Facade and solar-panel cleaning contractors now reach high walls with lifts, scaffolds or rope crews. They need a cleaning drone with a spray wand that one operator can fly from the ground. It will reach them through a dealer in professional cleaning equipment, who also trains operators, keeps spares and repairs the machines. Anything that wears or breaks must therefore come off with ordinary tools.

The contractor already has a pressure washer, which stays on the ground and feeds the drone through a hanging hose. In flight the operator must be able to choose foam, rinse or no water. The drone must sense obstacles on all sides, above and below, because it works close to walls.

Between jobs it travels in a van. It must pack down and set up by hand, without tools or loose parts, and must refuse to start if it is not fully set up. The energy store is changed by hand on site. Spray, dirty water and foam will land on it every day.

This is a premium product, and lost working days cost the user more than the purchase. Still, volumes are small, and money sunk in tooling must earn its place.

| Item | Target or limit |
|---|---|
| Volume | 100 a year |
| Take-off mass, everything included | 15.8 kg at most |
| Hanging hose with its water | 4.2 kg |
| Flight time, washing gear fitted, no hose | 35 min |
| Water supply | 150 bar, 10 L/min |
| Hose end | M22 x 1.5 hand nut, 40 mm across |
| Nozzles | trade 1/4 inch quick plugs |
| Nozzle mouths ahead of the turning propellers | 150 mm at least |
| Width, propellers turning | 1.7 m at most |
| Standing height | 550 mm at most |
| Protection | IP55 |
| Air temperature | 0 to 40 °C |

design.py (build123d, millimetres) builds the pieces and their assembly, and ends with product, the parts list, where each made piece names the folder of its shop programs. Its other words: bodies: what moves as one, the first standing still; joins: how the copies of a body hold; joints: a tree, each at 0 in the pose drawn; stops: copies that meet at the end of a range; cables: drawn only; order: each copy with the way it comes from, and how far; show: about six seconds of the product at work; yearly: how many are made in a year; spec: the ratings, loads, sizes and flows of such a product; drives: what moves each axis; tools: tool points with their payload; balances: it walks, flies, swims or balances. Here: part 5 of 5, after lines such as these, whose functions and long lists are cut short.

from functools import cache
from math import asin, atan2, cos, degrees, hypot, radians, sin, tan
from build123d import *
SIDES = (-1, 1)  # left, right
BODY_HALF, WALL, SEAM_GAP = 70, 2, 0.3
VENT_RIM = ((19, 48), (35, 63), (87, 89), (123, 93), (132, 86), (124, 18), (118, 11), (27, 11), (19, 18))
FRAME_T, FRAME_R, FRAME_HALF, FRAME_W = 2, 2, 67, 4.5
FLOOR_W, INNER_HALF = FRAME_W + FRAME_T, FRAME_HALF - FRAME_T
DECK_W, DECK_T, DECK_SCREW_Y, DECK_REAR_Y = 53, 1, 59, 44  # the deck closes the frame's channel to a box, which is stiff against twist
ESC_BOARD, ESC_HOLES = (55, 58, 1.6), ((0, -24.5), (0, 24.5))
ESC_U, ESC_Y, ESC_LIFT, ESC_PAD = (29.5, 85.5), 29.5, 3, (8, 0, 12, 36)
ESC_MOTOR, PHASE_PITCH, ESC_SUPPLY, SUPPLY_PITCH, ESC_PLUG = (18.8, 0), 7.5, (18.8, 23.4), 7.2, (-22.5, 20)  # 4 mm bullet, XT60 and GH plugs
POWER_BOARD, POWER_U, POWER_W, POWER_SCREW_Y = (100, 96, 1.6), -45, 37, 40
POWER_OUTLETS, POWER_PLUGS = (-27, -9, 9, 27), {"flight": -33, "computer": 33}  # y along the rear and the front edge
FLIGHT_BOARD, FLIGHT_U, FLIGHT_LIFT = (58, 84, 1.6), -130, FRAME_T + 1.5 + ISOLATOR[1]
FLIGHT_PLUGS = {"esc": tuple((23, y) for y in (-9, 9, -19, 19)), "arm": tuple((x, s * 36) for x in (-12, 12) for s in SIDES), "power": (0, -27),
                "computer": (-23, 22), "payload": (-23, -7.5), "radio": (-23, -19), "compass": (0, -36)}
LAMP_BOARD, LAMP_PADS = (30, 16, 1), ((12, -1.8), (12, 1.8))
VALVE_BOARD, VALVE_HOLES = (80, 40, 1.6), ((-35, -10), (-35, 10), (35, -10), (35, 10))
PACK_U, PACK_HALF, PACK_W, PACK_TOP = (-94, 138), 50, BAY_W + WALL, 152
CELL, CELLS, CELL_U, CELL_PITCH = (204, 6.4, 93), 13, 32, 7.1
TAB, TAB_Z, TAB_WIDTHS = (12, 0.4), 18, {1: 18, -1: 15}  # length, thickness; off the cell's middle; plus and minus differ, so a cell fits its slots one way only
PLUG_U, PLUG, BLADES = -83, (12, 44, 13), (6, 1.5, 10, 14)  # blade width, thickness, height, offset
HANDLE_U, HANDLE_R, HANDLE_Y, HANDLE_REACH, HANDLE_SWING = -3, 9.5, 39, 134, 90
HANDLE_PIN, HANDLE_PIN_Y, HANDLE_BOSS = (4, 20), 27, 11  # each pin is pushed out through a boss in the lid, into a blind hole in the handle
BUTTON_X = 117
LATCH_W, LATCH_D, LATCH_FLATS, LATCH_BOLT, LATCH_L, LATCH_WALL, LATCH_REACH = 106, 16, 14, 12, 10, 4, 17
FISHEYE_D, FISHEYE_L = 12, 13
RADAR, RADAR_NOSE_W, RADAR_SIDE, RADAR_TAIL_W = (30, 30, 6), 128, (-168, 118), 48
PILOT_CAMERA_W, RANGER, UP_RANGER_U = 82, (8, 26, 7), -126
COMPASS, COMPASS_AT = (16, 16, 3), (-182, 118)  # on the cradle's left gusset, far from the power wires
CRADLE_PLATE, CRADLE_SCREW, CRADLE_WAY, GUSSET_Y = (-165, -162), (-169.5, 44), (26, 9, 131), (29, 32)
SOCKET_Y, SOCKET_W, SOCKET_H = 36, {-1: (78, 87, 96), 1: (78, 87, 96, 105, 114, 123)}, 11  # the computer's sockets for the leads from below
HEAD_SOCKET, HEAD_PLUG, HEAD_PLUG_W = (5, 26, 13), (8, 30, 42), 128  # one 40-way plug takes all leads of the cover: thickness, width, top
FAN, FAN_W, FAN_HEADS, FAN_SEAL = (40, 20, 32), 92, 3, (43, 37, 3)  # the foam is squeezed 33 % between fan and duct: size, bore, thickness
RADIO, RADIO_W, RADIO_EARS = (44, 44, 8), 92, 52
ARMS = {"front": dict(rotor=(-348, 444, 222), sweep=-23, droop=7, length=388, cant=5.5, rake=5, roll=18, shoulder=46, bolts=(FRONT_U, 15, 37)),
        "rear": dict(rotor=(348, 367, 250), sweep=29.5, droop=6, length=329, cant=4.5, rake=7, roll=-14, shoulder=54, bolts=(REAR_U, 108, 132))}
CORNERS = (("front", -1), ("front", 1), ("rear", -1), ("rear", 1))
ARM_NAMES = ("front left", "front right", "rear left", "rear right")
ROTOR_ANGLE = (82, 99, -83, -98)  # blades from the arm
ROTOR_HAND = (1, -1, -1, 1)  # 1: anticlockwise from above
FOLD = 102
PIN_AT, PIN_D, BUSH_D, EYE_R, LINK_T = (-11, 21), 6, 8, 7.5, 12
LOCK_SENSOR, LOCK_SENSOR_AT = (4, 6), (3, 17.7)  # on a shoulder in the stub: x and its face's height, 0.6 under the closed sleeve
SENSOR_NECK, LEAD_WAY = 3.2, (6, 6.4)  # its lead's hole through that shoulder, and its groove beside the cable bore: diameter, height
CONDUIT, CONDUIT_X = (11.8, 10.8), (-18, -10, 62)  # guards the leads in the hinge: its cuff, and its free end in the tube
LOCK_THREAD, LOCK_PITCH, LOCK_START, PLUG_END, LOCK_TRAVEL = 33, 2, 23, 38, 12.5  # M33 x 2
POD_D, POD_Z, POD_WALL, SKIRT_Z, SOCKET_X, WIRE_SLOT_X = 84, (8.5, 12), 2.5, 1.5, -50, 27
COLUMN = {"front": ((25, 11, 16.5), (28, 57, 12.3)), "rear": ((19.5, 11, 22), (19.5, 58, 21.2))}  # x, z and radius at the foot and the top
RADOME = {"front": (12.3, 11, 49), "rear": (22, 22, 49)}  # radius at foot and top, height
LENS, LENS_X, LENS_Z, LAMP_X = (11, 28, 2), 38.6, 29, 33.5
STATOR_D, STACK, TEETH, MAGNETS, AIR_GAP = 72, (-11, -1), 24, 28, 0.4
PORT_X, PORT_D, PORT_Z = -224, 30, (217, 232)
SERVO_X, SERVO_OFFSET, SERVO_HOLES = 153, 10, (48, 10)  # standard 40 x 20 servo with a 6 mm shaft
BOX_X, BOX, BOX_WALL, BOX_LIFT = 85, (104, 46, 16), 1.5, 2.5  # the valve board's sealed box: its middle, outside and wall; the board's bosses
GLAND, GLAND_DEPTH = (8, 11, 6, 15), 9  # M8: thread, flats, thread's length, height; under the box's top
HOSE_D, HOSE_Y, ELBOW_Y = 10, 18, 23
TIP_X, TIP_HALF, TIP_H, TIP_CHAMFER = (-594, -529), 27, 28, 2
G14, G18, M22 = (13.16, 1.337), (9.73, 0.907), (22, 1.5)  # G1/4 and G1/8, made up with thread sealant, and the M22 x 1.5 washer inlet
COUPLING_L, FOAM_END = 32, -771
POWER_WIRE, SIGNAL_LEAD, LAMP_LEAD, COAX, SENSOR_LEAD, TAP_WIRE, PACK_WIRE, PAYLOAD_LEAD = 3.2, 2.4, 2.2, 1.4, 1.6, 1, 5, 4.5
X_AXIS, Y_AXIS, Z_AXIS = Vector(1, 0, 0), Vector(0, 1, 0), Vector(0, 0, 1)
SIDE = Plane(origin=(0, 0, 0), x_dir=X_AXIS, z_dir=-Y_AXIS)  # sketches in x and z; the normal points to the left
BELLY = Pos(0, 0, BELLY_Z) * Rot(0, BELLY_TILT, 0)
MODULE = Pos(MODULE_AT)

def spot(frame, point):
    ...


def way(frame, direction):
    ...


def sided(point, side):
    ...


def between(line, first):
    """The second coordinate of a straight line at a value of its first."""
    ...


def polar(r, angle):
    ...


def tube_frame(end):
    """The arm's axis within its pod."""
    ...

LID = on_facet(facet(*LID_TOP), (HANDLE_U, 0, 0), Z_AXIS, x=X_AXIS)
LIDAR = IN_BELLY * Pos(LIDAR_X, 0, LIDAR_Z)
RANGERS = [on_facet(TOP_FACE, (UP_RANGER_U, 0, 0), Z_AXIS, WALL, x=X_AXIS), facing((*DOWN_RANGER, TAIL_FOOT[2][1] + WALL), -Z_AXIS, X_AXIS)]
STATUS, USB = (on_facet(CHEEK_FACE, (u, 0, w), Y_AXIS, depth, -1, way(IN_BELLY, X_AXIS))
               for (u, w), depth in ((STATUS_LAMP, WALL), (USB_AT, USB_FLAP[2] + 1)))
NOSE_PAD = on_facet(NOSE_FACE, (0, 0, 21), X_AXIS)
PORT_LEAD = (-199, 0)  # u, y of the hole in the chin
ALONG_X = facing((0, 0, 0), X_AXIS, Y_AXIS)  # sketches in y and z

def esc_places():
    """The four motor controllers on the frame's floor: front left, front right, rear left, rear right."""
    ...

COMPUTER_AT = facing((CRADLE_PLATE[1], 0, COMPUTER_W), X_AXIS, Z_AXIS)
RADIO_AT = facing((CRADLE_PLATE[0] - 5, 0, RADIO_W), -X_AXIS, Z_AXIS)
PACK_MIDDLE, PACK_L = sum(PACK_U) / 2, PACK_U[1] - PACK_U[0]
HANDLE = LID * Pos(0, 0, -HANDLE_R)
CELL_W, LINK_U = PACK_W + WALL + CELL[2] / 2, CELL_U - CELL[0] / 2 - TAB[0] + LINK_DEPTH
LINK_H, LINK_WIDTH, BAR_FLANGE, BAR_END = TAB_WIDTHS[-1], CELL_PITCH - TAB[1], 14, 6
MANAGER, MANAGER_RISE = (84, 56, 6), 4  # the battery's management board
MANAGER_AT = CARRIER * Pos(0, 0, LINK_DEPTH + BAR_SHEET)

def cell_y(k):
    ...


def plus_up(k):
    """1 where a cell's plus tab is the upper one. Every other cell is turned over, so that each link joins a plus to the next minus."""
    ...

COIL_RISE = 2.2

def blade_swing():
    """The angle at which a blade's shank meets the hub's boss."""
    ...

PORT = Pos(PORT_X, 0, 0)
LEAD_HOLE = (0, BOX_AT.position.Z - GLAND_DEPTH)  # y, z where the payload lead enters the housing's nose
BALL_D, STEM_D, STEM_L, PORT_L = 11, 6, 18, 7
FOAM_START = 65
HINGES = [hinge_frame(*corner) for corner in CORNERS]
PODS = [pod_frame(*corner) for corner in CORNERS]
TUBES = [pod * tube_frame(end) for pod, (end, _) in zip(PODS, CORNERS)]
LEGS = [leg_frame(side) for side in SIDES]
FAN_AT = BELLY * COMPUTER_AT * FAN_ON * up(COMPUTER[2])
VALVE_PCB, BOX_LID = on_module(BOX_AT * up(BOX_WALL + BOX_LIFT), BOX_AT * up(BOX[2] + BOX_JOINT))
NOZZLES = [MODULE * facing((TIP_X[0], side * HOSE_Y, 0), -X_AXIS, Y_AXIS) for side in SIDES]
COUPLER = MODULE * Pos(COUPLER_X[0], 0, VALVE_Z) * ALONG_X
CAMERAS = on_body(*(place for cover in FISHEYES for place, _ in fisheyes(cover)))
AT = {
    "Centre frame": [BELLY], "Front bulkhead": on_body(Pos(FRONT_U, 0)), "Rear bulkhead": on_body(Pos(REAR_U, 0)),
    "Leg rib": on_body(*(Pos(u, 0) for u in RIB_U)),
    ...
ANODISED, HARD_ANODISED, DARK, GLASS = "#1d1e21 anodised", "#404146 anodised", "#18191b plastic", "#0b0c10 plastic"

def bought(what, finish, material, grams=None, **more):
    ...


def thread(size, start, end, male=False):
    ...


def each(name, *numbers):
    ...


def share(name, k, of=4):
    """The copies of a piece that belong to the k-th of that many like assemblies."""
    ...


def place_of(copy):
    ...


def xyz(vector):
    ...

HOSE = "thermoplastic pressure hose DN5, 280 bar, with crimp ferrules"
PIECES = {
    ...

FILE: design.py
    "Water inlet": bought("pressure washer nipple M22 x 1.5 to G1/4, 280 bar", "brass", "brass",
                          threads=[thread(M22, (0, 0, 6), (0, 0, 20), True), thread(G14, (0, 0, 0), (0, 0, -9), True)]),
    "Elbow": bought("banjo elbow G1/8 to DN5 hose, with face seals, 280 bar", "stainless steel", "stainless steel 316"),
    "Banjo bolt": bought("banjo bolt G1/8 with hexagon socket, 280 bar", "stainless steel", "stainless steel 316",
                         threads=[thread(G18, (0, 0, 1.5), (0, 0, 0.5 - PORT_L), True)]),
    "Hose tail": bought("swivel hose tail G1/8 to DN5, 280 bar", "#2a2b2e paint", "stainless steel 316",
                        threads=[thread(G18, (0, 0, 0), (0, 0, -8), True)]),
    "Rinse hose": bought(HOSE, "black rubber", "rubber", 62, tube=HOSE_D), "Foam hose": bought(HOSE, "black rubber", "rubber", 62, tube=HOSE_D),
    "Quick coupling": bought("ball-lock quick coupling 1/4 inch, G1/4 male, 280 bar, with O-ring", "brass", "brass",
                             threads=[thread(G14, (0, 0, 0), (0, 0, -10), True)]),
    "Rinse nozzle": bought("flat jet nozzle 25 deg, 1.15 mm, 1/4 inch quick plug, 250 bar", "#f08a24 plastic", "stainless steel 304", 18),
    "Foam stem": bought("quick plug 1/4 inch to G1/4 male, 280 bar", "brass", "brass",
                        threads=[thread(G14, (0, 0, FOAM_START), (0, 0, FOAM_START + 9), True)]),
    "Foam nozzle": bought("foam nozzle 1.3 mm with air inlets, G1/4, 200 bar", DARK, "PA6-GF30", 70, threads=[thread(G14, (0, 0, 0), (0, 0, 10))]),
}


def corner(k):
    """The copies of one arm that are a piece of their own by end, side or hand."""
    end, n = CORNERS[k][0].capitalize(), k % 2 + 1
    hand = "Anticlockwise blade" if ROTOR_HAND[k] > 0 else "Clockwise blade"
    return {"mount": f"{ARM_NAMES[k].capitalize()} mount-1", "tube": f"{ARM_NAMES[k].capitalize()} arm tube-1", "pod": f"{end} pod-{n}",
            "radome": f"{end} radome-{n}", "antenna": f"{'Radio' if k < 2 else 'Satellite'} antenna-{n}", "blades": share(hand, k // 2, 2)}


def one(name, k=0):
    return f"{name}-{k + 1}"


def hinge(name, on, moves, frame, **more):
    return {"name": name, "type": "hinge", "on": on, "moves": moves, "at": xyz(frame.position), "axis": xyz(way(frame, Z_AXIS)), **more}


def put(*names, out=Z_AXIS, travel=30, **more):
    """Steps that bring copies in along their own axis; a piece's name stands for all its copies."""
    steps = {}
    for copy in (c for name in names for c in (each(name) if name in AT else [name])):
        steps.setdefault(tuple(xyz(way(place_of(copy), out))), []).append(copy)
    return [{"put": some, "from": list(direction), "travel": travel, **more} for direction, some in steps.items()]


def from_bay(name, travel):
    """Steps that lower copies into the empty battery bay, and then bring them in along their own axis."""
    return [{"put": [copy], "path": [xyz(way(place_of(copy), Z_AXIS) * travel), xyz(BODY_UP * 140)]} for copy in (each(name) if name in AT else [name])]


def group(name, steps, direction, travel):
    return [{"group": name, "steps": steps}, {"put": [f"@{name}"], "from": xyz(direction), "travel": travel}]


def first(*names):
    return [{"put": list(names)}]


DOWN, BODY_UP = -Z_AXIS, way(BELLY, Z_AXIS)
BODIES = {"airframe": []}
JOINS, JOINTS, STOPS, DRIVES, ARM_STEPS, PROPELLER_STEPS = [], [], [], [], [], []
UNLOCKED, UNSCREWED = (360 * travel / LOCK_PITCH for travel in (LOCK_TRAVEL, PLUG_END - LOCK_START))  # off the stub; off the thread, loose on the tube
STOW = {"front": 36, "rear": 12}  # folded blades point this far outside their arm
FOLDED = []

for k, name in enumerate(ARM_NAMES):
    own, mine = corner(k), lambda *names: [copy for n in names for copy in share(n, k)]
    arm, rotor, lock, (end, side) = f"{name} arm", f"{name} rotor", f"{name} lock", CORNERS[k]
    BODIES[arm] = [own["tube"], own["pod"], own["radome"], own["antenna"],
                   *mine("Arm plug", "Hinge bush", "Lock ring", "Pod rivet", "Lamp board", "Lamp lens", "Motor base", "Motor sleeve", "Motor screw",
                         "Stator", "Stator winding", "Bearing outer ring", "Wave washer", "Tube pin")]
    BODIES[lock] = mine("Lock sleeve")
    BODIES[rotor] = mine("Motor shaft", "Motor bell", "Magnet ring", "Bearing inner ring", "Bearing spacer", "Shaft cap", "Shaft screw",
                         "Propeller hub", "Hub plate", "Hub screw", "Propeller screw", "Pivot sleeve", "Blade shim", "Disc spring")
    plug, base, bell, shaft, hub = (one(n, k) for n in ("Arm plug", "Motor base", "Motor bell", "Motor shaft", "Propeller hub"))
    # Tubes, stator and magnets are bonded with epoxy; radome, lens and lamp board are bedded in silicone and can be cut free
    JOINS += [[one("Hinge bush", k), plug, "press"], [own["tube"], plug, "glue"], [own["tube"], own["pod"], "glue"],
              [own["radome"], own["pod"], "glue"], [own["antenna"], own["radome"], "glue"], [one("Lamp lens", k), own["pod"], "glue"],
              [one("Lamp board", k), own["pod"], "glue"],
              [one("Stator", k), base, "glue"], [one("Magnet ring", k), bell, "glue"], [shaft, bell, "press"],
              [mine("Bearing outer ring")[0], base, "press"], *([pin, plug, "glue"] for pin in mine("Tube pin")),
              *([sleeve, hub, "press"] for sleeve in mine("Pivot sleeve")), *([copy, own["mount"], "glue"] for copy in mine("Lock sensor", "Conduit cuff"))]
    covers = each("Arm cover")[k:k + 1]
    BODIES[arm] += covers
    JOINS += [[cover, own["tube"], "glue"] for cover in covers]
    outward = side * (1 if end == "front" else -1)
    stowed = (90 - outward * STOW[end] - ROTOR_ANGLE[k] + 180) % 360 - 180
    FOLDED.append({lock: UNLOCKED, rotor: stowed, f"{name} blade 1": 90, f"{name} blade 2": -90})
    JOINTS += [hinge(f"{name} fold", "airframe", arm, HINGES[k] * Pos(*PIN_AT), range=[0, FOLD], after=FOLDED[k],
                     holds_by=mine("Hinge screw", "Hinge bush")),
               {**hinge(lock, arm, lock, HINGES[k] * ALONG_X, range=[0, UNSCREWED], comes_out=True, holds_by=mine("Lock ring", "Lock sleeve")),
                "type": "screw", "pitch": LOCK_PITCH}, hinge(rotor, arm, rotor, PODS[k])]
    STOPS += [{"joint": f"{name} fold", "at": angle, "between": [plug, own["mount"]]} for angle in (0, FOLD)]
    STOPS.append({"joint": lock, "at": 0, "between": [one("Lock sleeve", k), own["mount"]]})
    DRIVES.append({"joint": rotor, "by": [one("Stator", k), one("Magnet ring", k)], "rated": 1.5, "peak": 2.5, "speed": 4000 * 6})  # 17 and 29 A in the phases; 25 A from the supply at 4000 rpm
    for j, blade in enumerate(own["blades"]):
        pivot = f"{name} blade {j + 1}"
        BODIES[pivot] = [blade]
        JOINTS.append(hinge(pivot, rotor, pivot, place_of(blade), range=[-blade_swing(), blade_swing()],
                            holds_by=[mine("Blade shim")[2 * j + 1], blade]))
        STOPS += [{"joint": pivot, "at": s * blade_swing(), "between": [blade, hub]} for s in SIDES]
    outer, inner, shims, pod_up = mine("Bearing outer ring"), mine("Bearing inner ring"), mine("Blade shim"), way(PODS[k], Z_AXIS)
    motor = [*first(base), *put(outer[0], inner[0], out=DOWN), *put(*mine("Bearing spacer", "Wave washer")), *put(outer[1], inner[1]),
             *put(*mine("Stator", "Stator winding"), out=DOWN),
             *group(f"{name} bell", [*first(bell), *put(*mine("Magnet ring")), *put(shaft)], -pod_up, 40), *put(*mine("Shaft cap")),
             *put(*mine("Shaft screw"))]
    boom = [*first(plug), *put(*mine("Hinge bush")), *put(*mine("Lock ring")), *put(own["tube"], travel=40), *put(*mine("Tube pin"), travel=12),
            *put(*mine("Lock sleeve"), travel=ARMS[end]["length"]),
            *put(own["pod"], out=spot(tube_frame(end), X_AXIS) - tube_frame(end).position, travel=50),
            *put(*mine("Pod rivet")), *put(*covers), *put(*mine("Lamp board"), out=X_AXIS, travel=50), *put(*mine("Lamp lens")),
            *group(f"{name} antenna", [*first(own["radome"]), *put(own["antenna"], out=-X_AXIS if k < 2 else DOWN, travel=55)], pod_up, 20),
            *group(f"{name} motor", motor, -pod_up, 20), *put(*mine("Motor sleeve"), travel=6), *put(*mine("Motor screw"), travel=12)]
    propeller = [*first(hub), *put(*mine("Pivot sleeve"), out=DOWN), *put(*shims[::2], out=DOWN), *put(*own["blades"], out=DOWN),
                 *put(*shims[1::2], out=DOWN),
                 *put(*mine("Disc spring"), out=DOWN), *put(*mine("Hub plate"), out=DOWN), *put(*mine("Hub screw"))]
    root = [*first(own["mount"]), *put(*mine("Lock sensor"), travel=15), *put(*mine("Conduit cuff"), out=X_AXIS, travel=35)]
    ARM_STEPS += [*group(f"{name} mount", root, way(HINGES[k], X_AXIS), 30), *put(*mine("Mount dowel")), *put(*mine("Mount bolt")),
                  *group(arm, boom, way(HINGES[k], X_AXIS), 90), *put(one("Hinge screw", k), travel=42)]
    PROPELLER_STEPS += [*group(f"{name} propeller", propeller, -pod_up, 20), *put(*mine("Propeller screw"))]

BODIES["battery"] = [c for n in ("Battery case", "Battery lid", "Cell", "Cell link", "Cell pad", "Battery manager", "Battery plug", "Battery button",
                                 "Cell spacer", "Tab carrier", "Terminal bar", "Terminal insert", "Terminal screw", "Link cover", "Handle pin",
                                 "Burst membrane") for c in each(n)]
BODIES["handle"] = each("Battery handle")
LATCH_NAMES = ("tail latch", "front latch")
BODIES.update({name: [one("Latch knob", k)] for k, name in enumerate(LATCH_NAMES)})
BODIES["selector"] = ["Servo shaft-1", "Valve coupler-1", "Valve plug-1", *each("Set screw")]
JOINTS += [{"name": "battery", "type": "slide", "on": "airframe", "moves": "battery", "at": xyz(spot(BELLY, (PACK_MIDDLE, 0, PACK_W))),
            "axis": xyz(BODY_UP), "range": [0, 145], "comes_out": True, "after": dict.fromkeys(LATCH_NAMES, 180), "holds_by": "hand"},
           hinge("handle", "battery", "handle", BELLY * HANDLE * SIDE.location, range=[0, HANDLE_SWING], holds_by="hand"),
           *(hinge(name, "airframe", name, AT["Latch knob"][k], range=[0, 180], holds_by=[one("Latch barrel", k), one("Latch knob", k)])
             for k, name in enumerate(LATCH_NAMES)),
           hinge("selector", "airframe", "selector", COUPLER, range=[0, 180])]
STOPS += [{"joint": "battery", "at": 0, "between": ["Battery case-1", "Battery bay-1"]},
          *({"joint": "handle", "at": a, "between": ["Battery handle-1", "Battery lid-1"]} for a in (0, HANDLE_SWING))]
DRIVES.append({"joint": "selector", "by": ["Servo-1", "Servo shaft-1"], "rated": 1.7, "peak": 3.4, "speed": 300})


def joined(how, host, *names):
    return [[copy, host, how] for name in names for copy in (each(name) if name in AT else [name])]


HEAD_PARTS = (*each("Fisheye camera", 1, 2, 3, 4), *each("Radar", 1, 2, 3), "Pilot camera-1", "Rangefinder-1", "Status lamp-1", "USB socket-1")
JOINS += [*joined("press", "Centre frame-1", "Clinch nut"), *joined("solder", "Power board-1", "Battery socket"),
          *joined("glue", "Centre frame-1", "Thermal pad", "Insulating film", "Belly gasket"), *joined("glue", "Battery socket-1", "Connector seal"),
          *joined("press", "Deck-1", "Deck nut"), *joined("glue", "Battery bay-1", "Roof seal", "Fan seal"), ["Head plug-1", "Vision computer-1", "press"],
          *joined("glue", "Sensor cradle-1", "Compass"), *joined("glue", "Lidar-1", "Lidar seal"),
          ["Front grommet-1", "Front bulkhead-1", "glue"], ["Rear grommet-1", "Rear bulkhead-1", "glue"],
          *([one("Rib grommet", k), one("Leg rib", k), "glue"] for k in range(2)),
          *joined("glue", "Top cover-1", *HEAD_PARTS[:4], "Rangefinder-1", "Nose panel", "Left head panel", "Right head panel"),
          *joined("glue", "Nose panel-1", "Radar-1", "Pilot camera", "Intake grille", "Intake mesh", "Left head panel", "Right head panel"),
          *joined("glue", "Left head panel-1", "Radar-2", "Status lamp", "USB socket", "Outlet mesh-1"),
          *joined("glue", "Right head panel-1", "Radar-3", "Outlet mesh-2"),
          ["Port flap-1", "Left head panel-1", "press"],  # a rubber plug without a tether
          *joined("glue", "Chin-1", *each("Fisheye camera", 7, 8)), ["Lead grommet-1", "Chin-1", "snap"],
          *joined("glue", "Tail-1", *each("Fisheye camera", 5, 6), "Radar-4", "Rangefinder-2"),
          *(join for side in ("Left", "Right") for join in joined("glue", f"{side} side-1", "Tail", "Belly plate")),
          *(join for k, side in enumerate(("Left", "Right"))
            for join in ([f"{side} vent grille-1", f"{side} side-1", "snap"], [f"{side} vent grille-1", "Tail-1", "snap"],
                         [one("Vent mesh", k), f"{side} vent grille-1", "glue"])),
          *joined("glue", "Battery case-1", "Cell", "Battery plug", "Battery lid"),  # a sealed pack, changed whole; the cells stand in silicone
          *joined("glue", "Battery lid-1", "Battery button", "Burst membrane"), ["Cell pad-1", "Cell-1", "glue"], ["Cell pad-2", f"Cell-{CELLS}", "glue"],
          *([one("Cell spacer", k), one("Cell", k + j), "glue"] for k in range(CELLS - 1) for j in (0, 1)),
          # Links and bars are lap-welded to the tabs by laser; the minus tabs are nickel-plated copper. The manager's screwed contacts take joint compound
          *([one("Cell link", k), one("Cell", k + j), "weld"] for k in range(CELLS - 1) for j in (0, 1)),
          ["Terminal bar-1", "Cell-1", "weld"], ["Terminal bar-2", f"Cell-{CELLS}", "weld"], *joined("press", "Tab carrier-1", "Terminal insert"),
          *joined("glue", "Tab carrier-1", "Link cover"),  # the carrier is captive behind the links, and leaves the cells free to swell
          ["Box gasket-1", "Valve box-1", "glue"], ["Box breather-1", "Box lid-1", "glue"],
          *joined("glue", "Battery lid-1", "Handle pin"),
          *(join for k in range(2) for join in joined("press", one("Side plate", k), *share("Cheek nut", k, 2))),
          *joined("glue", "Damped plate-1", "Payload port"), *joined("press", "Payload port-1", "Payload plug"),  # the plug locks by a bayonet
          *joined("glue", "Lance tube-1", "Tip block", "Lance collar", "Hose guide"), *joined("clamp", "Lance tube-1", "Lance sleeve", "Tube cap"),
          *joined("crimp", "Rinse hose-1", "Hose tail-1", "Elbow-1"), *joined("crimp", "Foam hose-1", "Hose tail-2", "Elbow-2"),
          ["Rinse nozzle-1", "Quick coupling-1", "snap"], ["Foam stem-1", "Quick coupling-2", "snap"]]  # balls under a sprung sleeve hold them
LEG_STEPS = []
for k, name in enumerate(("Left", "Right")):
    socket, tube, tee, skid = f"{name} leg socket-1", one("Leg tube", k), one("Skid tee", k), one("Skid tube", k)
    JOINS += [[tube, tee, "glue"], [skid, tee, "glue"], [one("Leg collar", k), socket, "clamp"], [tube, socket, "clamp"],
              [one("Collar insert", k), one("Leg collar", k), "press"], *joined("press", skid, *share("Skid cap", k, 2))]
    leg = [*first(tee), *put(skid, travel=200), *put(tube), *put(*share("Skid cap", k, 2), out=DOWN)]
    LEG_STEPS += [*put(socket, out=Y_AXIS * SIDES[k], travel=40), *put(*share("Leg sleeve", k, 2), travel=12),
                  *put(*share("Leg screw", k, 2), travel=18),
                  *group(f"{name.lower()} collar", [*first(one("Leg collar", k)), *put(one("Collar insert", k))], -way(LEGS[k], Z_AXIS), 45),
                  *group(f"{name.lower()} leg", leg, -way(LEGS[k], Z_AXIS), 75), *put(one("Collar nut", k), travel=8),
                  *put(one("Leg lock screw", k), travel=12), *put(one("Collar screw", k), travel=18)]

CRADLE_STEPS = [*first("Sensor cradle-1"), *put("Lidar", "Lidar window"), *put("Lidar screw", travel=10), *put("Lidar seal", travel=45), *put("Vision computer"),
                *put("Computer screw", travel=10), *put("Fan"), *put("Fan screw"), *put("Radio"), *put("Radio screw"), *put("Compass")]
COVER_STEPS = [*first("Top cover-1"), *group("nose panel", [*first("Nose panel-1"), *put("Intake mesh", out=DOWN, travel=8)], -BODY_UP, 30),
               *put("Left head panel", out=-Y_AXIS), *put("Right head panel", out=Y_AXIS),
               *put(*HEAD_PARTS[:4]), *put(*HEAD_PARTS[4:], out=DOWN, travel=25), *put("Intake grille", "Port flap"),
               *put("Outlet mesh-1", out=DOWN, travel=8), *put("Outlet mesh-2", travel=8)]
HULL_STEPS = [*first("Tail-1"), *put(*each("Fisheye camera", 5, 6)), *put("Radar-4", "Rangefinder-2", out=DOWN, travel=12),
              *put("Left side", out=-Y_AXIS), *put("Belly plate", out=Y_AXIS), *put("Right side", out=Y_AXIS)]
CHIN_STEPS = [*first("Chin-1"), *put(*each("Fisheye camera", 7, 8)), *put("Lead grommet", out=DOWN, travel=8)]
GRILLE_STEPS = [step for k, side in enumerate(("Left", "Right")) for step in (
    {"group": f"{side.lower()} grille", "steps": [*first(f"{side} vent grille-1"), *put(one("Vent mesh", k), out=Z_AXIS * SIDES[k])]},
    {"put": [f"@{side.lower()} grille"], "path": [xyz(BODY_UP), xyz(Y_AXIS * SIDES[k] * 30)],
     "turn": {"at": xyz(spot(BELLY, (0, SIDES[k] * BODY_HALF, VENT_RIM[6][1]))), "axis": xyz(way(BELLY, X_AXIS * -SIDES[k])), "angle": 8}})]
NOSE_STEPS = [*first("Nose bracket-1"), *put("Damper", out=DOWN, travel=15), *put("Damper nut", travel=12), *put("Damped plate", out=DOWN),
              *put("Damper screw"), *put("Payload port", out=DOWN)]
VALVE_STEPS = [*first("Valve body-1", "Valve plug-1"), *put("Water inlet"), *put("Valve bridge", out=-X_AXIS), *put("Valve screw"),
               *put("Valve coupler", out=DOWN),
               *group("servo", [*first("Servo bridge-1"), *put("Servo", "Servo shaft", out=X_AXIS, travel=40), *put("Servo screw")], -X_AXIS, 20),
               *put("Set screw", travel=8)]
LANCE_STEPS = [*first("Lance tube-1"), *put("Hose guide", out=DOWN, travel=470), *put("Lance sleeve", out=-X_AXIS, travel=360), *put("Sleeve nut"),
               *put("Sleeve screw"), *put("Lance platform"),
               *put("Platform screw"), *put("Lance collar", out=DOWN, travel=160),
               *group("tip", [*first("Tip block-1"), *put("Hose tail"), *put("Quick coupling")], -X_AXIS, 40)]
BOX_STEPS = [*first("Valve box-1"), *put("Supply gland", "Servo gland", travel=10), *put("Gland nut", travel=6), *put("Valve board"), *put("Valve board screw"),
             *put("Box gasket"), *group("box lid", [*first("Box lid-1"), *put("Box breather")], DOWN, 20), *put("Lid screw")]
MODULE_STEPS = [*first("Side plate-2"), *put(*share("Cheek nut", 1, 2), travel=6), *put("Tube saddle", out=-Y_AXIS),
                *group("valve", VALVE_STEPS, -Y_AXIS, 30),
                *group("left plate", [*first("Side plate-1"), *put(*share("Cheek nut", 0, 2), travel=6)], -Y_AXIS, 30), *put("Plate screw"),
                *group("valve box", BOX_STEPS, DOWN, 30), *put("Box screw"),
                *group("lance", LANCE_STEPS, Z_AXIS, 70), *put("Tube cap"), *put("Clamp screw"),
                *({"put": [hose], "in_place": "threaded"} for hose in ("Rinse hose-1", "Foam hose-1")), *put("Elbow", out=X_AXIS, travel=45), *put("Banjo bolt"),
                *put("Left module cover", out=-Y_AXIS, travel=55), *put("Right module cover", out=Y_AXIS, travel=55), *put("Module screw")]
FORWARD = way(BELLY, -X_AXIS)
STACK_STEPS = [*first("Cell-1"), *({"put": [copy], "from": xyz(Y_AXIS), "travel": 10} for k in range(CELLS - 1) for copy in (one("Cell spacer", k), one("Cell", k + 1))),
               *put("Cell pad", travel=10), *group("carrier", [*first("Tab carrier-1"), *put("Terminal insert", travel=10)], FORWARD, 20),
               *put("Cell link", "Terminal bar", travel=15), *put("Battery plug", out=-X_AXIS, travel=20), *put("Link cover"), *put("Battery manager"),
               *put("Terminal screw")]
# The stack is welded, wired and tested on the bench; its plug enters the case's floor on a bead of sealant
BATTERY_STEPS = [*first("Battery case-1"), *group("cells", STACK_STEPS, BODY_UP, 95),
                 *group("lid", [*first("Battery lid-1"), *put("Battery button", "Burst membrane"), *put("Battery handle", out=way(HANDLE, Z_AXIS)),
                                *put("Handle pin", out=DOWN, travel=HANDLE_PIN[1] + 2)], BODY_UP, 50)]

ORDER = [
    *first("Centre frame-1"), *put("Clinch nut", travel=6), *put("Board isolator"), *put("Belly gasket", out=DOWN),
    *put("Front bulkhead", "Rear bulkhead", "Leg rib", travel=140), *put("Bulkhead screw"),
    *put("Front grommet", "Rib grommet", out=-X_AXIS, travel=15),
    *put("Heat sink", out=DOWN), *put("Board spacer", travel=140), *put("Insulating film", travel=140), *put("Thermal pad", travel=140),
    *put("Motor controller", travel=140), *put("Controller screw"), *put("Rear grommet", out=X_AXIS, travel=15),
    *put("Board rest", travel=40), *put("Rest screw"), *put("Flight controller", travel=60), *put("Flight board screw"),
    *group("hull", HULL_STEPS, -BODY_UP, 175), *put("Hull screw"), *GRILLE_STEPS, *group("chin", CHIN_STEPS, -BODY_UP, 90), *put("Belly screw"),
    # The body is still open from above: each arm's leads pass the hinge one plug at a time, and are laid and plugged in before it is closed
    *LEG_STEPS, *ARM_STEPS,
    *group("power", [*first("Power board-1"), *put("Battery socket"), *put("Connector seal")], BODY_UP, 110), *put("Power board screw"),
    *group("deck", [*first("Deck-1"), *put("Deck nut", travel=6)], BODY_UP, 110), *put("Deck screw"),
    *group("bay", [*first("Battery bay-1"), *put("Roof seal", "Fan seal", travel=10)], BODY_UP, 110), *put("Bay screw"),
    {"group": "cradle", "steps": CRADLE_STEPS}, {"put": ["@cradle"], "path": [xyz(FORWARD * 4), xyz(BODY_UP * 120)]}, *put("Cradle screw", travel=10),
    # Each latch is held by a plain nut inside the bay. With both off, and the cover, the bay lifts out for work on the boards
    *put("Latch barrel", "Latch knob"), *from_bay("Latch nut", 20),
    # The cover's leads end in one plug, which is pushed on through the hatch in the bay, and pulled there before the cover comes off
    *group("top cover", COVER_STEPS, Z_AXIS, 170), *put("Cover screw"), *from_bay("Head plug", 75), *from_bay("Service hatch", 6), *from_bay("Hatch screw", 20),
    *put("Module bracket", out=DOWN), *put("Bracket screw"),
    *group("nose", NOSE_STEPS, way(BELLY * NOSE_PAD, Z_AXIS), 70), *put("Nose screw"), *put("Payload plug", out=DOWN, travel=6),
    *group("module", MODULE_STEPS, DOWN, 25), *put("Cheek screw", travel=8), *put("Rinse nozzle"),
    *group("foam", [*first("Foam stem-1"), *put("Foam nozzle")], -X_AXIS, 30), *PROPELLER_STEPS,
    {"group": "battery", "steps": BATTERY_STEPS},
    {"put": ["@battery"], "from": xyz(BODY_UP), "travel": 145, "aside": {knob: xyz(way(place_of(knob), Z_AXIS) * (LATCH_REACH - LATCH_L + 1)) for knob in each("Latch knob")}},
]


# Cables
# Each ends at its socket or terminal without its own plug, and a lead of several cores is one cable

def laid(frame, *points, body="airframe", side=1):
    return [(body, spot(frame, sided(point, side))) for point in points]


def cable(d, colour, *stretches):
    """A cable that runs straight from corner to corner, and round each corner at up to six diameters' radius."""
    corners = [corner for stretch in stretches for corner in stretch]
    legs = [b - a for (_, a), (_, b) in zip(corners, corners[1:])]
    turns = [0, *(tan(radians(a.get_angle(b)) / 2) for a, b in zip(legs, legs[1:])), 0]
    room = [0.97 * leg.length / (a + b + 1e-9) for leg, a, b in zip(legs, turns, turns[1:])]
    through = [(*corners[0], legs[0])]
    for k, (body, corner) in enumerate(corners[1:-1], 1):
        run = turns[k] * min(6 * d, *room[k - 1:k + 1])
        through += [(body, corner - legs[k - 1].normalized() * run, legs[k - 1]),
                    (body, corner + legs[k].normalized() * run, legs[k])][:1 + (run > 0.2)]
    through.append((*corners[-1], legs[-1]))
    return {"d": d, "finish": f"{colour} rubber",
            "through": [[body, [round(v, 1) for v in point], xyz(heading.normalized())] for body, point, heading in through]}


ESC_TOP, FLIGHT_TOP, POWER_TOP = FLOOR_W + ESC_LIFT + ESC_BOARD[2], FRAME_W + FLIGHT_LIFT + FLIGHT_BOARD[2], POWER_W + POWER_BOARD[2]
POWER_EDGES = (POWER_U - POWER_BOARD[0] / 2, POWER_U + POWER_BOARD[0] / 2)
LANE_W, SOCKET_U = DECK_W - 2.2, COMPUTER_AT.position.X + SOCKET_H  # the way under the battery; the computer's sockets
CABLES = []


def on_flight(plug, rise):
    x, y, *_ = plug
    return [(FLIGHT_U + x, y, w) for w in (rise, FLIGHT_TOP)]


def on_esc(k, x, y, rise):
    u, y, _ = spot(esc_places()[k], (x, y, 0))
    return [(u, y, w) for w in (rise, ESC_TOP)]


def slack(y, z, mouth):
    """Two loose turns in an arm's tube, which pay out the 34 mm that a fold takes."""
    start, end, angle = mouth + 270, mouth + CONDUIT_X[2] + 8, degrees(atan2(z, y))
    turns = [(between(((-1.3, start), (9.3, end)), k), *polar(12, angle + 90 * k)) for k in range(9)]
    return [(start, y, z), *turns, (end, y, z)]


def to_computer(side, k, y=0.0):
    return [(SOCKET_U + run, SOCKET_Y + y, SOCKET_W[side][k]) for run in (12 + 2 * k, 0)]


def under_deck(y, u):
    """Forward under the deck's edge, and up through the notch in its side."""
    return [(-92, y, LANE_W), (u + 20, y + 6, LANE_W - 2), (u, y + 10, LANE_W), (u, y + 10, DECK_W + 16)]

for k, (end, side) in enumerate(CORNERS):
    arm, mouth, front = f"{ARM_NAMES[k]} arm", -ARMS[end]["length"], end == "front"
    inside, in_pod = lambda *points: laid(BELLY, *points, side=side), lambda *points: laid(PODS[k], *points, body=arm, side=side)
    in_arm = lambda y, z, x, depth: laid(TUBES[k], (x, y, z), *slack(y, z, mouth), (mouth + PLUG_END, y, z), body=arm,
                                         side=side) + laid(TUBES[k], (mouth - depth, y, z), side=side)
    for j, colour in zip((-1, 0, 1), ("red", "yellow", "blue")):
        y = j * (POWER_WIRE + 0.2)
        way_in = inside((-166, 38 - y, 29), (-130, 51 - y, 24), (-72, 37 - y, 18), (6, 37 - y, 18),
                        (24, ESC_Y - 2.2 * y + 3, 41)) if front else inside((143.4, 32 + 1.5 * y, 62), (139, 27 + 1.5 * y, 41), (116, 27.5 + 1.5 * y, 41))
        CABLES.append(cable(POWER_WIRE, colour, in_pod((WIRE_SLOT_X, y, STACK[1] + COIL_RISE + 0.3)),
                            in_arm(y, -1.2, WIRE_SLOT_X, 54 + 1.5 * j if front else 44 - 6 * j), way_in,
                            laid(BELLY, *on_esc(k, ESC_MOTOR[0], side * j * PHASE_PITCH * (-1 if front else 1), 41))))
    way_in = inside((-166, 32, 38.5)) if front else inside((143.5, 40, 60), (139, 44, 33), (110, 45, 33), (84, 49, LANE_W), (-100, 49, LANE_W))
    CABLES.append(cable(LAMP_LEAD, "white", in_pod((LAMP_X, 0, LENS_Z + LAMP_PADS[0][0]), (LAMP_X - 13, 0, LENS_Z + LAMP_PADS[0][0])),
                        in_arm(-1.4, 2.4, 0, 60 if front else 58), way_in, laid(BELLY, *on_flight(FLIGHT_PLUGS["arm"][k], 38))))
    # The conduit round these leads bends with the hinge and slides in the plug, so it pushes them back into the tube as the arm opens
    CABLES.append(cable(CONDUIT[0], "black", laid(HINGES[k], (CONDUIT_X[1], 0, 0)), laid(HINGES[k], (PLUG_END, 0, 0), (CONDUIT_X[2], 0, 0), body=arm)))
    back, lane = LOCK_SENSOR_AT[1] - LOCK_SENSOR[1], LEAD_WAY[1] + 0.8
    way_in = inside((-166, 35, 41)) if front else inside((143.5, 43, 60), (139, 46.5, 33), (110, 47.5, 33), (84, 51.3, LANE_W), (-100, 51.3, LANE_W))
    CABLES.append(cable(SENSOR_LEAD, "brown", laid(AT["Conduit cuff"][k], (LOCK_SENSOR_AT[0], 0, back), (LOCK_SENSOR_AT[0], 0, lane),
                                                   (CONDUIT_X[0] - 12, 0, lane), (-58 if front else -54, 0, 4.5)),
                        way_in, laid(BELLY, *on_flight(Vector(FLIGHT_PLUGS["arm"][k]) + (2, 0), 38))))
    antenna = [(COLUMN[end][1][0] + 1.7, 2.6,
                COLUMN[end][1][1] + 9)] if front else [(COLUMN[end][1][0], 2.6, COLUMN[end][1][1] + RADOME[end][2] - 39.6)]
    way_in = inside((-194, 6, 76), (-178, 6, 76)) if front else inside((143.8, 30, 62), (139, 41.5, 33), (110, 42.5, 33), (84, 46.5, LANE_W),
                                                                       *under_deck(46.5, -135), (-191, 50, 69), (-196, 16, 76), (-178, 16, 76))
    CABLES.append(cable(COAX, "grey", in_pod(*antenna), in_arm(2.4, 2.4, antenna[0][0] - 1, 64 if front else 53.5), way_in))
    outlet, lane = POWER_OUTLETS[(1, 3, 0, 2)[k]], (-4, 4, -11, 11)[k]
    for pole, colour in ((1, "red"), (-1, "black")):
        start = [(POWER_EDGES[1] + run, outlet + pole * SUPPLY_PITCH / 2, POWER_TOP + rise) for run, rise in ((-4, 4), (14, 4))]
        CABLES.append(cable(POWER_WIRE, colour,
                            laid(BELLY, *start, *on_esc(k, ESC_SUPPLY[0] - pole * SUPPLY_PITCH / 2, ESC_SUPPLY[1], 48.5 - 2 * pole))))
    way_in, rise = (([(-12, lane, 23)], 23), ([(-48, lane, 23), (-36, 50.5, 29), (-17, 50, 38)], 38), ([(12, lane, 23)], 30),
                    ([(12, lane, 23)], 30))[k]
    CABLES.append(cable(SIGNAL_LEAD, "black",
                        laid(BELLY, *on_flight(FLIGHT_PLUGS["esc"][k], 29)[::-1], (-72, lane, 23), *way_in, *on_esc(k, *ESC_PLUG, rise))))

back_of = lambda place, depth, run: laid(place, (0, 0, -depth), (0, 0, -depth - run))
PLUG_BACK_U = COMPUTER_AT.position.X + HEAD_PLUG[2]


def to_head_plug(k, side, *points):
    """A lead of the cover, tied along its wall and roof clear of the cradle; it is the k-th from the middle of the plug."""
    y, w = 2.2 * k, HEAD_PLUG_W + 48 - 2.5 * k
    return laid(BELLY, *points, (PLUG_BACK_U - 8, y, w), (PLUG_BACK_U - 8, y, HEAD_PLUG_W + HEAD_PLUG[0] / 2), side=side)


along_cheek = lambda k: [(-140, 53, HEAD_PLUG_W + 38 - 2.5 * k), (PLUG_BACK_U - 8, 36, HEAD_PLUG_W + 46 - 2.5 * k)]
for side in SIDES:
    inside, camera = lambda *points: laid(BELLY, *points, side=side), lambda k, run: back_of(CAMERAS[k + (side > 0)], FISHEYE_L, run)
    CABLES += [cable(SENSOR_LEAD, "black", *stretches) for stretches in (
        (camera(2, 22), to_head_plug(1, side)), (camera(0, 13), to_head_plug(2, side, (-188, 50, 158), *along_cheek(2))),
        (back_of(AT["Radar"][1 + (side > 0)], RADAR[2], 6), to_head_plug(4, side, *along_cheek(4))),
        (camera(4, 18), inside((131, 31, 27), (110, 38, 28), (80, 44, LANE_W), *under_deck(44, -132), *to_computer(side, 2))),
        (camera(6, 15), inside((-183, 10, 24), (-153, 12, 27), (-151, 14, 60), (-139, 30, 66), *to_computer(side, 0))))]

CABLES += [cable(SENSOR_LEAD, "black", *stretches) for stretches in (
    (back_of(AT["Radar"][0], RADAR[2], 8), to_head_plug(3, -1, (-213, 38, 128), (-192, 53, 146), *along_cheek(3))),
    (back_of(AT["Pilot camera"][0], 14, 7), to_head_plug(3, 1, (-202, 36, 98), (-192, 53, 140), *along_cheek(3))),
    (back_of(AT["Rangefinder"][0], RANGER[2], 6), to_head_plug(0, 1)[1:]), (back_of(AT["Status lamp"][0], 4, 9), to_head_plug(5, -1, *along_cheek(5))),
    (laid(BELLY * USB, (4.5, 0, -6)), to_head_plug(6, -1, (-146, 55, 90), *along_cheek(6))),
    (laid(BELLY * LIDAR, (-8, -7, 0), (-8, -7, -12)), laid(BELLY, (CRADLE_PLATE[1] + 1, -7, CRADLE_WAY[2]))),
    (laid(BELLY * RANGERS[1], (4.3, -10, -RANGER[2]), (4.3, -10, -47)),
     laid(BELLY, (96, 6, 43), (76, 41.5, LANE_W), *under_deck(41.5, -130), *to_computer(-1, 1), side=-1)),
    (laid(AT["Compass"][0], (0, 0, COMPASS[2]), (0, 0, 14)),
     laid(BELLY, (-180, -53, 74), (-139, -59, 72), (-135, -59, 40), *on_flight(FLIGHT_PLUGS["compass"], 34))),
    (back_of(AT["Radar"][3], RADAR[2], 7), laid(BELLY, (126, 0, 43), (96, 2, 43), (76, 41.5, LANE_W), *under_deck(41.5, -130), *to_computer(1, 3))),
    (laid(FAN_AT, (12, -FAN[0] / 2, 10), (12, -FAN[0] / 2 - 9, 10)), laid(BELLY, *to_computer(1, 5))))]
RADIO_Y, BEHIND_COMPUTER = FLIGHT_PLUGS["radio"][1], CRADLE_PLATE[1] + 2.5
CABLES += [cable(SIGNAL_LEAD, "grey", laid(BELLY, *((u, -7, RADIO_W) for u in (RADIO_AT.position.X, CRADLE_PLATE[1] + 1)))),
           cable(SIGNAL_LEAD, "black", laid(BELLY, (RADIO_AT.position.X, RADIO_Y, RADIO_W), (BEHIND_COMPUTER, RADIO_Y, RADIO_W),
                                            (BEHIND_COMPUTER, RADIO_Y, 62), *on_flight(FLIGHT_PLUGS["radio"], 40)))]

CABLES += [cable(1.8, colour, laid(BELLY, *((POWER_EDGES[0] + run, POWER_PLUGS["computer"] + y, POWER_TOP + 2.5) for run in (3, -12)),
                                   (-126, 59 + y, POWER_TOP + 2.5), (-126, 59 + y, DECK_W + 20), *to_computer(1, 4, y)))
           for y, colour in ((-1.5, "red"), (1.5, "black"))]
CABLES += [
    cable(3.5, "black", laid(BELLY, (POWER_EDGES[0] + 2, POWER_PLUGS["flight"], POWER_TOP + 2.2),
                             *on_flight(FLIGHT_PLUGS["power"], POWER_TOP + 2.2))),
    cable(SIGNAL_LEAD, "black",
          laid(BELLY, *on_flight(FLIGHT_PLUGS["computer"], 34)[::-1], (-152, 21, 60), (-132, 38, 64), *to_computer(1, 1))),
    cable(4, "black", laid(BELLY, *on_flight(FLIGHT_PLUGS["payload"], 35)[::-1], (*PORT_LEAD, 35), (*PORT_LEAD, -16)),
          laid(PORT, (0, 0, PORT_Z[1] + 18), (0, 0, PORT_Z[1]))),
    cable(PAYLOAD_LEAD, "black", laid(PORT, (-19, 0, PORT_Z[0] - 3.6), (-40, 0, PORT_Z[0] - 3.6)),
          laid(MODULE, (-92, -8, 61), (-103, -26, 30), (-90, -36, 5), (-48, -22, -24), (-16, *LEAD_HOLE), (BOX_X - BOX[0] / 2 + GLAND[2], *LEAD_HOLE)),
          laid(VALVE_PCB, (3 - VALVE_BOARD[0] / 2, 0, GLAND_DEPTH - BOX_WALL - BOX_LIFT))),
    cable(SIGNAL_LEAD, "black", laid(VALVE_PCB, *((VALVE_BOARD[0] / 2 + run, 0, GLAND_DEPTH - BOX_WALL - BOX_LIFT) for run in (-3, 41))),
          laid(MODULE, (164, 24, -18), (162, 24, 5), (SERVO_X - 38, 22, 2), (SERVO_X - 38, 0, 0), (SERVO_X - 27, 0, 0)))]

in_pack, MANAGER_U = lambda *points: laid(BELLY, *points, body="battery"), MANAGER_AT.position.X - 0.8
MANAGER_W = {s: CELL_W + MANAGER_RISE + s * MANAGER[1] / 2 for s in SIDES}
CABLES += [cable(d, colour, in_pack((MANAGER_U - 1.8, y, MANAGER_W[-1] + 1), (MANAGER_U - 1.8, y, PACK_W + PLUG[2])))
           for d, colour, y in ((PACK_WIRE, "black", -BLADES[3]), (PACK_WIRE, "red", BLADES[3]), (SIGNAL_LEAD, "grey", 0))]
for k in range(CELLS - 1):  # a tap from each link to the manager, which has the thermistor on its back
    y, row, u = cell_y(k + 0.5), plus_up(k), LINK_U - 1.5
    turn = MANAGER_W[row] + row * 6.5
    CABLES.append(cable(TAP_WIRE, "white", in_pack((u, y, CELL_W + row * (TAB_Z + LINK_H / 2 - 1)), (u, y, turn), (MANAGER_U, y, turn), (MANAGER_U, y, MANAGER_W[row]))))
CABLES.append(cable(SIGNAL_LEAD, "black", laid(BELLY * LID, (BUTTON_X, 0, -8.5), (BUTTON_X, 0, -22), body="battery"),
                    in_pack((MANAGER_U, 10, PACK_TOP + 6), (MANAGER_U, 10, MANAGER_W[1]))))

SPIN = lambda turns: {f"{name} rotor": 360 * turns * hand for name, hand in zip(ARM_NAMES, ROTOR_HAND)}
STOWED = {joint: value for folded in FOLDED for joint, value in folded.items()}
FOLDS = [f"{name} fold" for name in ARM_NAMES]

product = {
    "name": "Falcon X2 cleaning drone, a quadcopter with spray lance",
    "yearly": 100,
    "pieces": PIECES,
    "bodies": BODIES,
    "joins": JOINS,
    "joints": JOINTS,
    "stops": STOPS,
    "drives": DRIVES,
    "tools": [{"on": "Water inlet-1", "at": xyz(spot(AT["Water inlet"][0], (0, 0, 20))), "payload_kg": 4.2}],
    "balances": True,
    # Supply: the battery's 13 cells, 48 V, 100 A peak, through its manager's switch and fuse. The battery button works that switch and cuts every drive.
    # The manager reports each cell, the temperature and the charge to the flight controller, by the connector's data pins and the power board.
    # Power board: 48 V 25 A to each motor controller; 48 V fused 3 A to the vision computer; 12 V 1 A and 24 V 1 A, each converter behind its own fuse.
    # Motors: three phase wires each, 29 A peak, on 4 mm bullet plugs; sensorless, braked electrically. Throttle and telemetry run to the flight controller.
    # Flight controller: runs on either rail, through two diodes. Each arm's plug has a fuse of its own, for the lamp and the lock's sensor;
    # the motors do not start until all four sensors see their sleeves. It powers and reads the compass and the radio (pilot's link and position),
    # and passes 24 V and CAN to the payload port; a serial lead joins it to the computer. No plug that carries a supply fits the socket of another kind of load.
    # Vision computer: powers and reads the lidar, nine cameras, four radars, two rangefinders, the fan, the status lamp and the USB socket; video to the radio.
    # Radio: a coaxial lead to each of the four antennas. Valve board: makes 7.4 V 2 A and the pulse for the selector's servo.
    "cables": CABLES,
    "spec": {
        "grams": 11600,
        "mates": [["Water inlet-1", "M22x1.5"]],
        # IP55: mesh behind every air opening, a closed floor with a gasket round the bracket, a sealed battery connector, a roof that drains into the bay,
        # foam round the lidar's neck, a bay that drains behind the boards, a sealed box round the valve board, lacquered boards and sealed sensors.
        # The shells' seams are closed with a bead of sealant, which is not drawn
        "volts": 48, "watts": 1700, "run_hours": 0.58, "ip": 55,
        "flows": [{"of": "water", "bar": 150, "in": xyz(spot(AT["Water inlet"][0], (0, 0, 17))), "out": xyz(spot(nozzle, (0, 0, outlet))),
                   "open": {"selector": angle}, "shut": {"selector": 90}, "bore": 1}
                  for nozzle, outlet, angle in zip(NOZZLES, (COUPLING_L + 12, TIP_X[0] - FOAM_END - 5), (0, 180))],
        "loads": [{"on": "Tip block-1", "newtons": 29, "way": [1, 0, 0]}, {"on": "Module bracket-1", "newtons": 59, "way": [0, 0, -1]},  # recoil of the jet; payload
                  {"on": "Water inlet-1", "newtons": 41, "way": [0, 0, -1]},  # the hanging hose
                  *({"on": base, "newtons": 78, "way": [0, 0, 1]} for base in each("Motor base"))],  # twice the thrust in hover at 15.8 kg
    },
    "order": ORDER,
    "show": [{"move": STOWED, "seconds": 0.8}, {"move": dict.fromkeys(FOLDS, FOLD), "seconds": 1.2},
             {"move": dict.fromkeys(FOLDS, 0), "seconds": 1.2},
             {"move": dict.fromkeys(STOWED, 0), "seconds": 0.8}, {"move": {**SPIN(3), "selector": 180}, "seconds": 2, "steady": True},
             {"move": {**SPIN(6), "selector": 0}, "seconds": 2, "steady": True}],
}
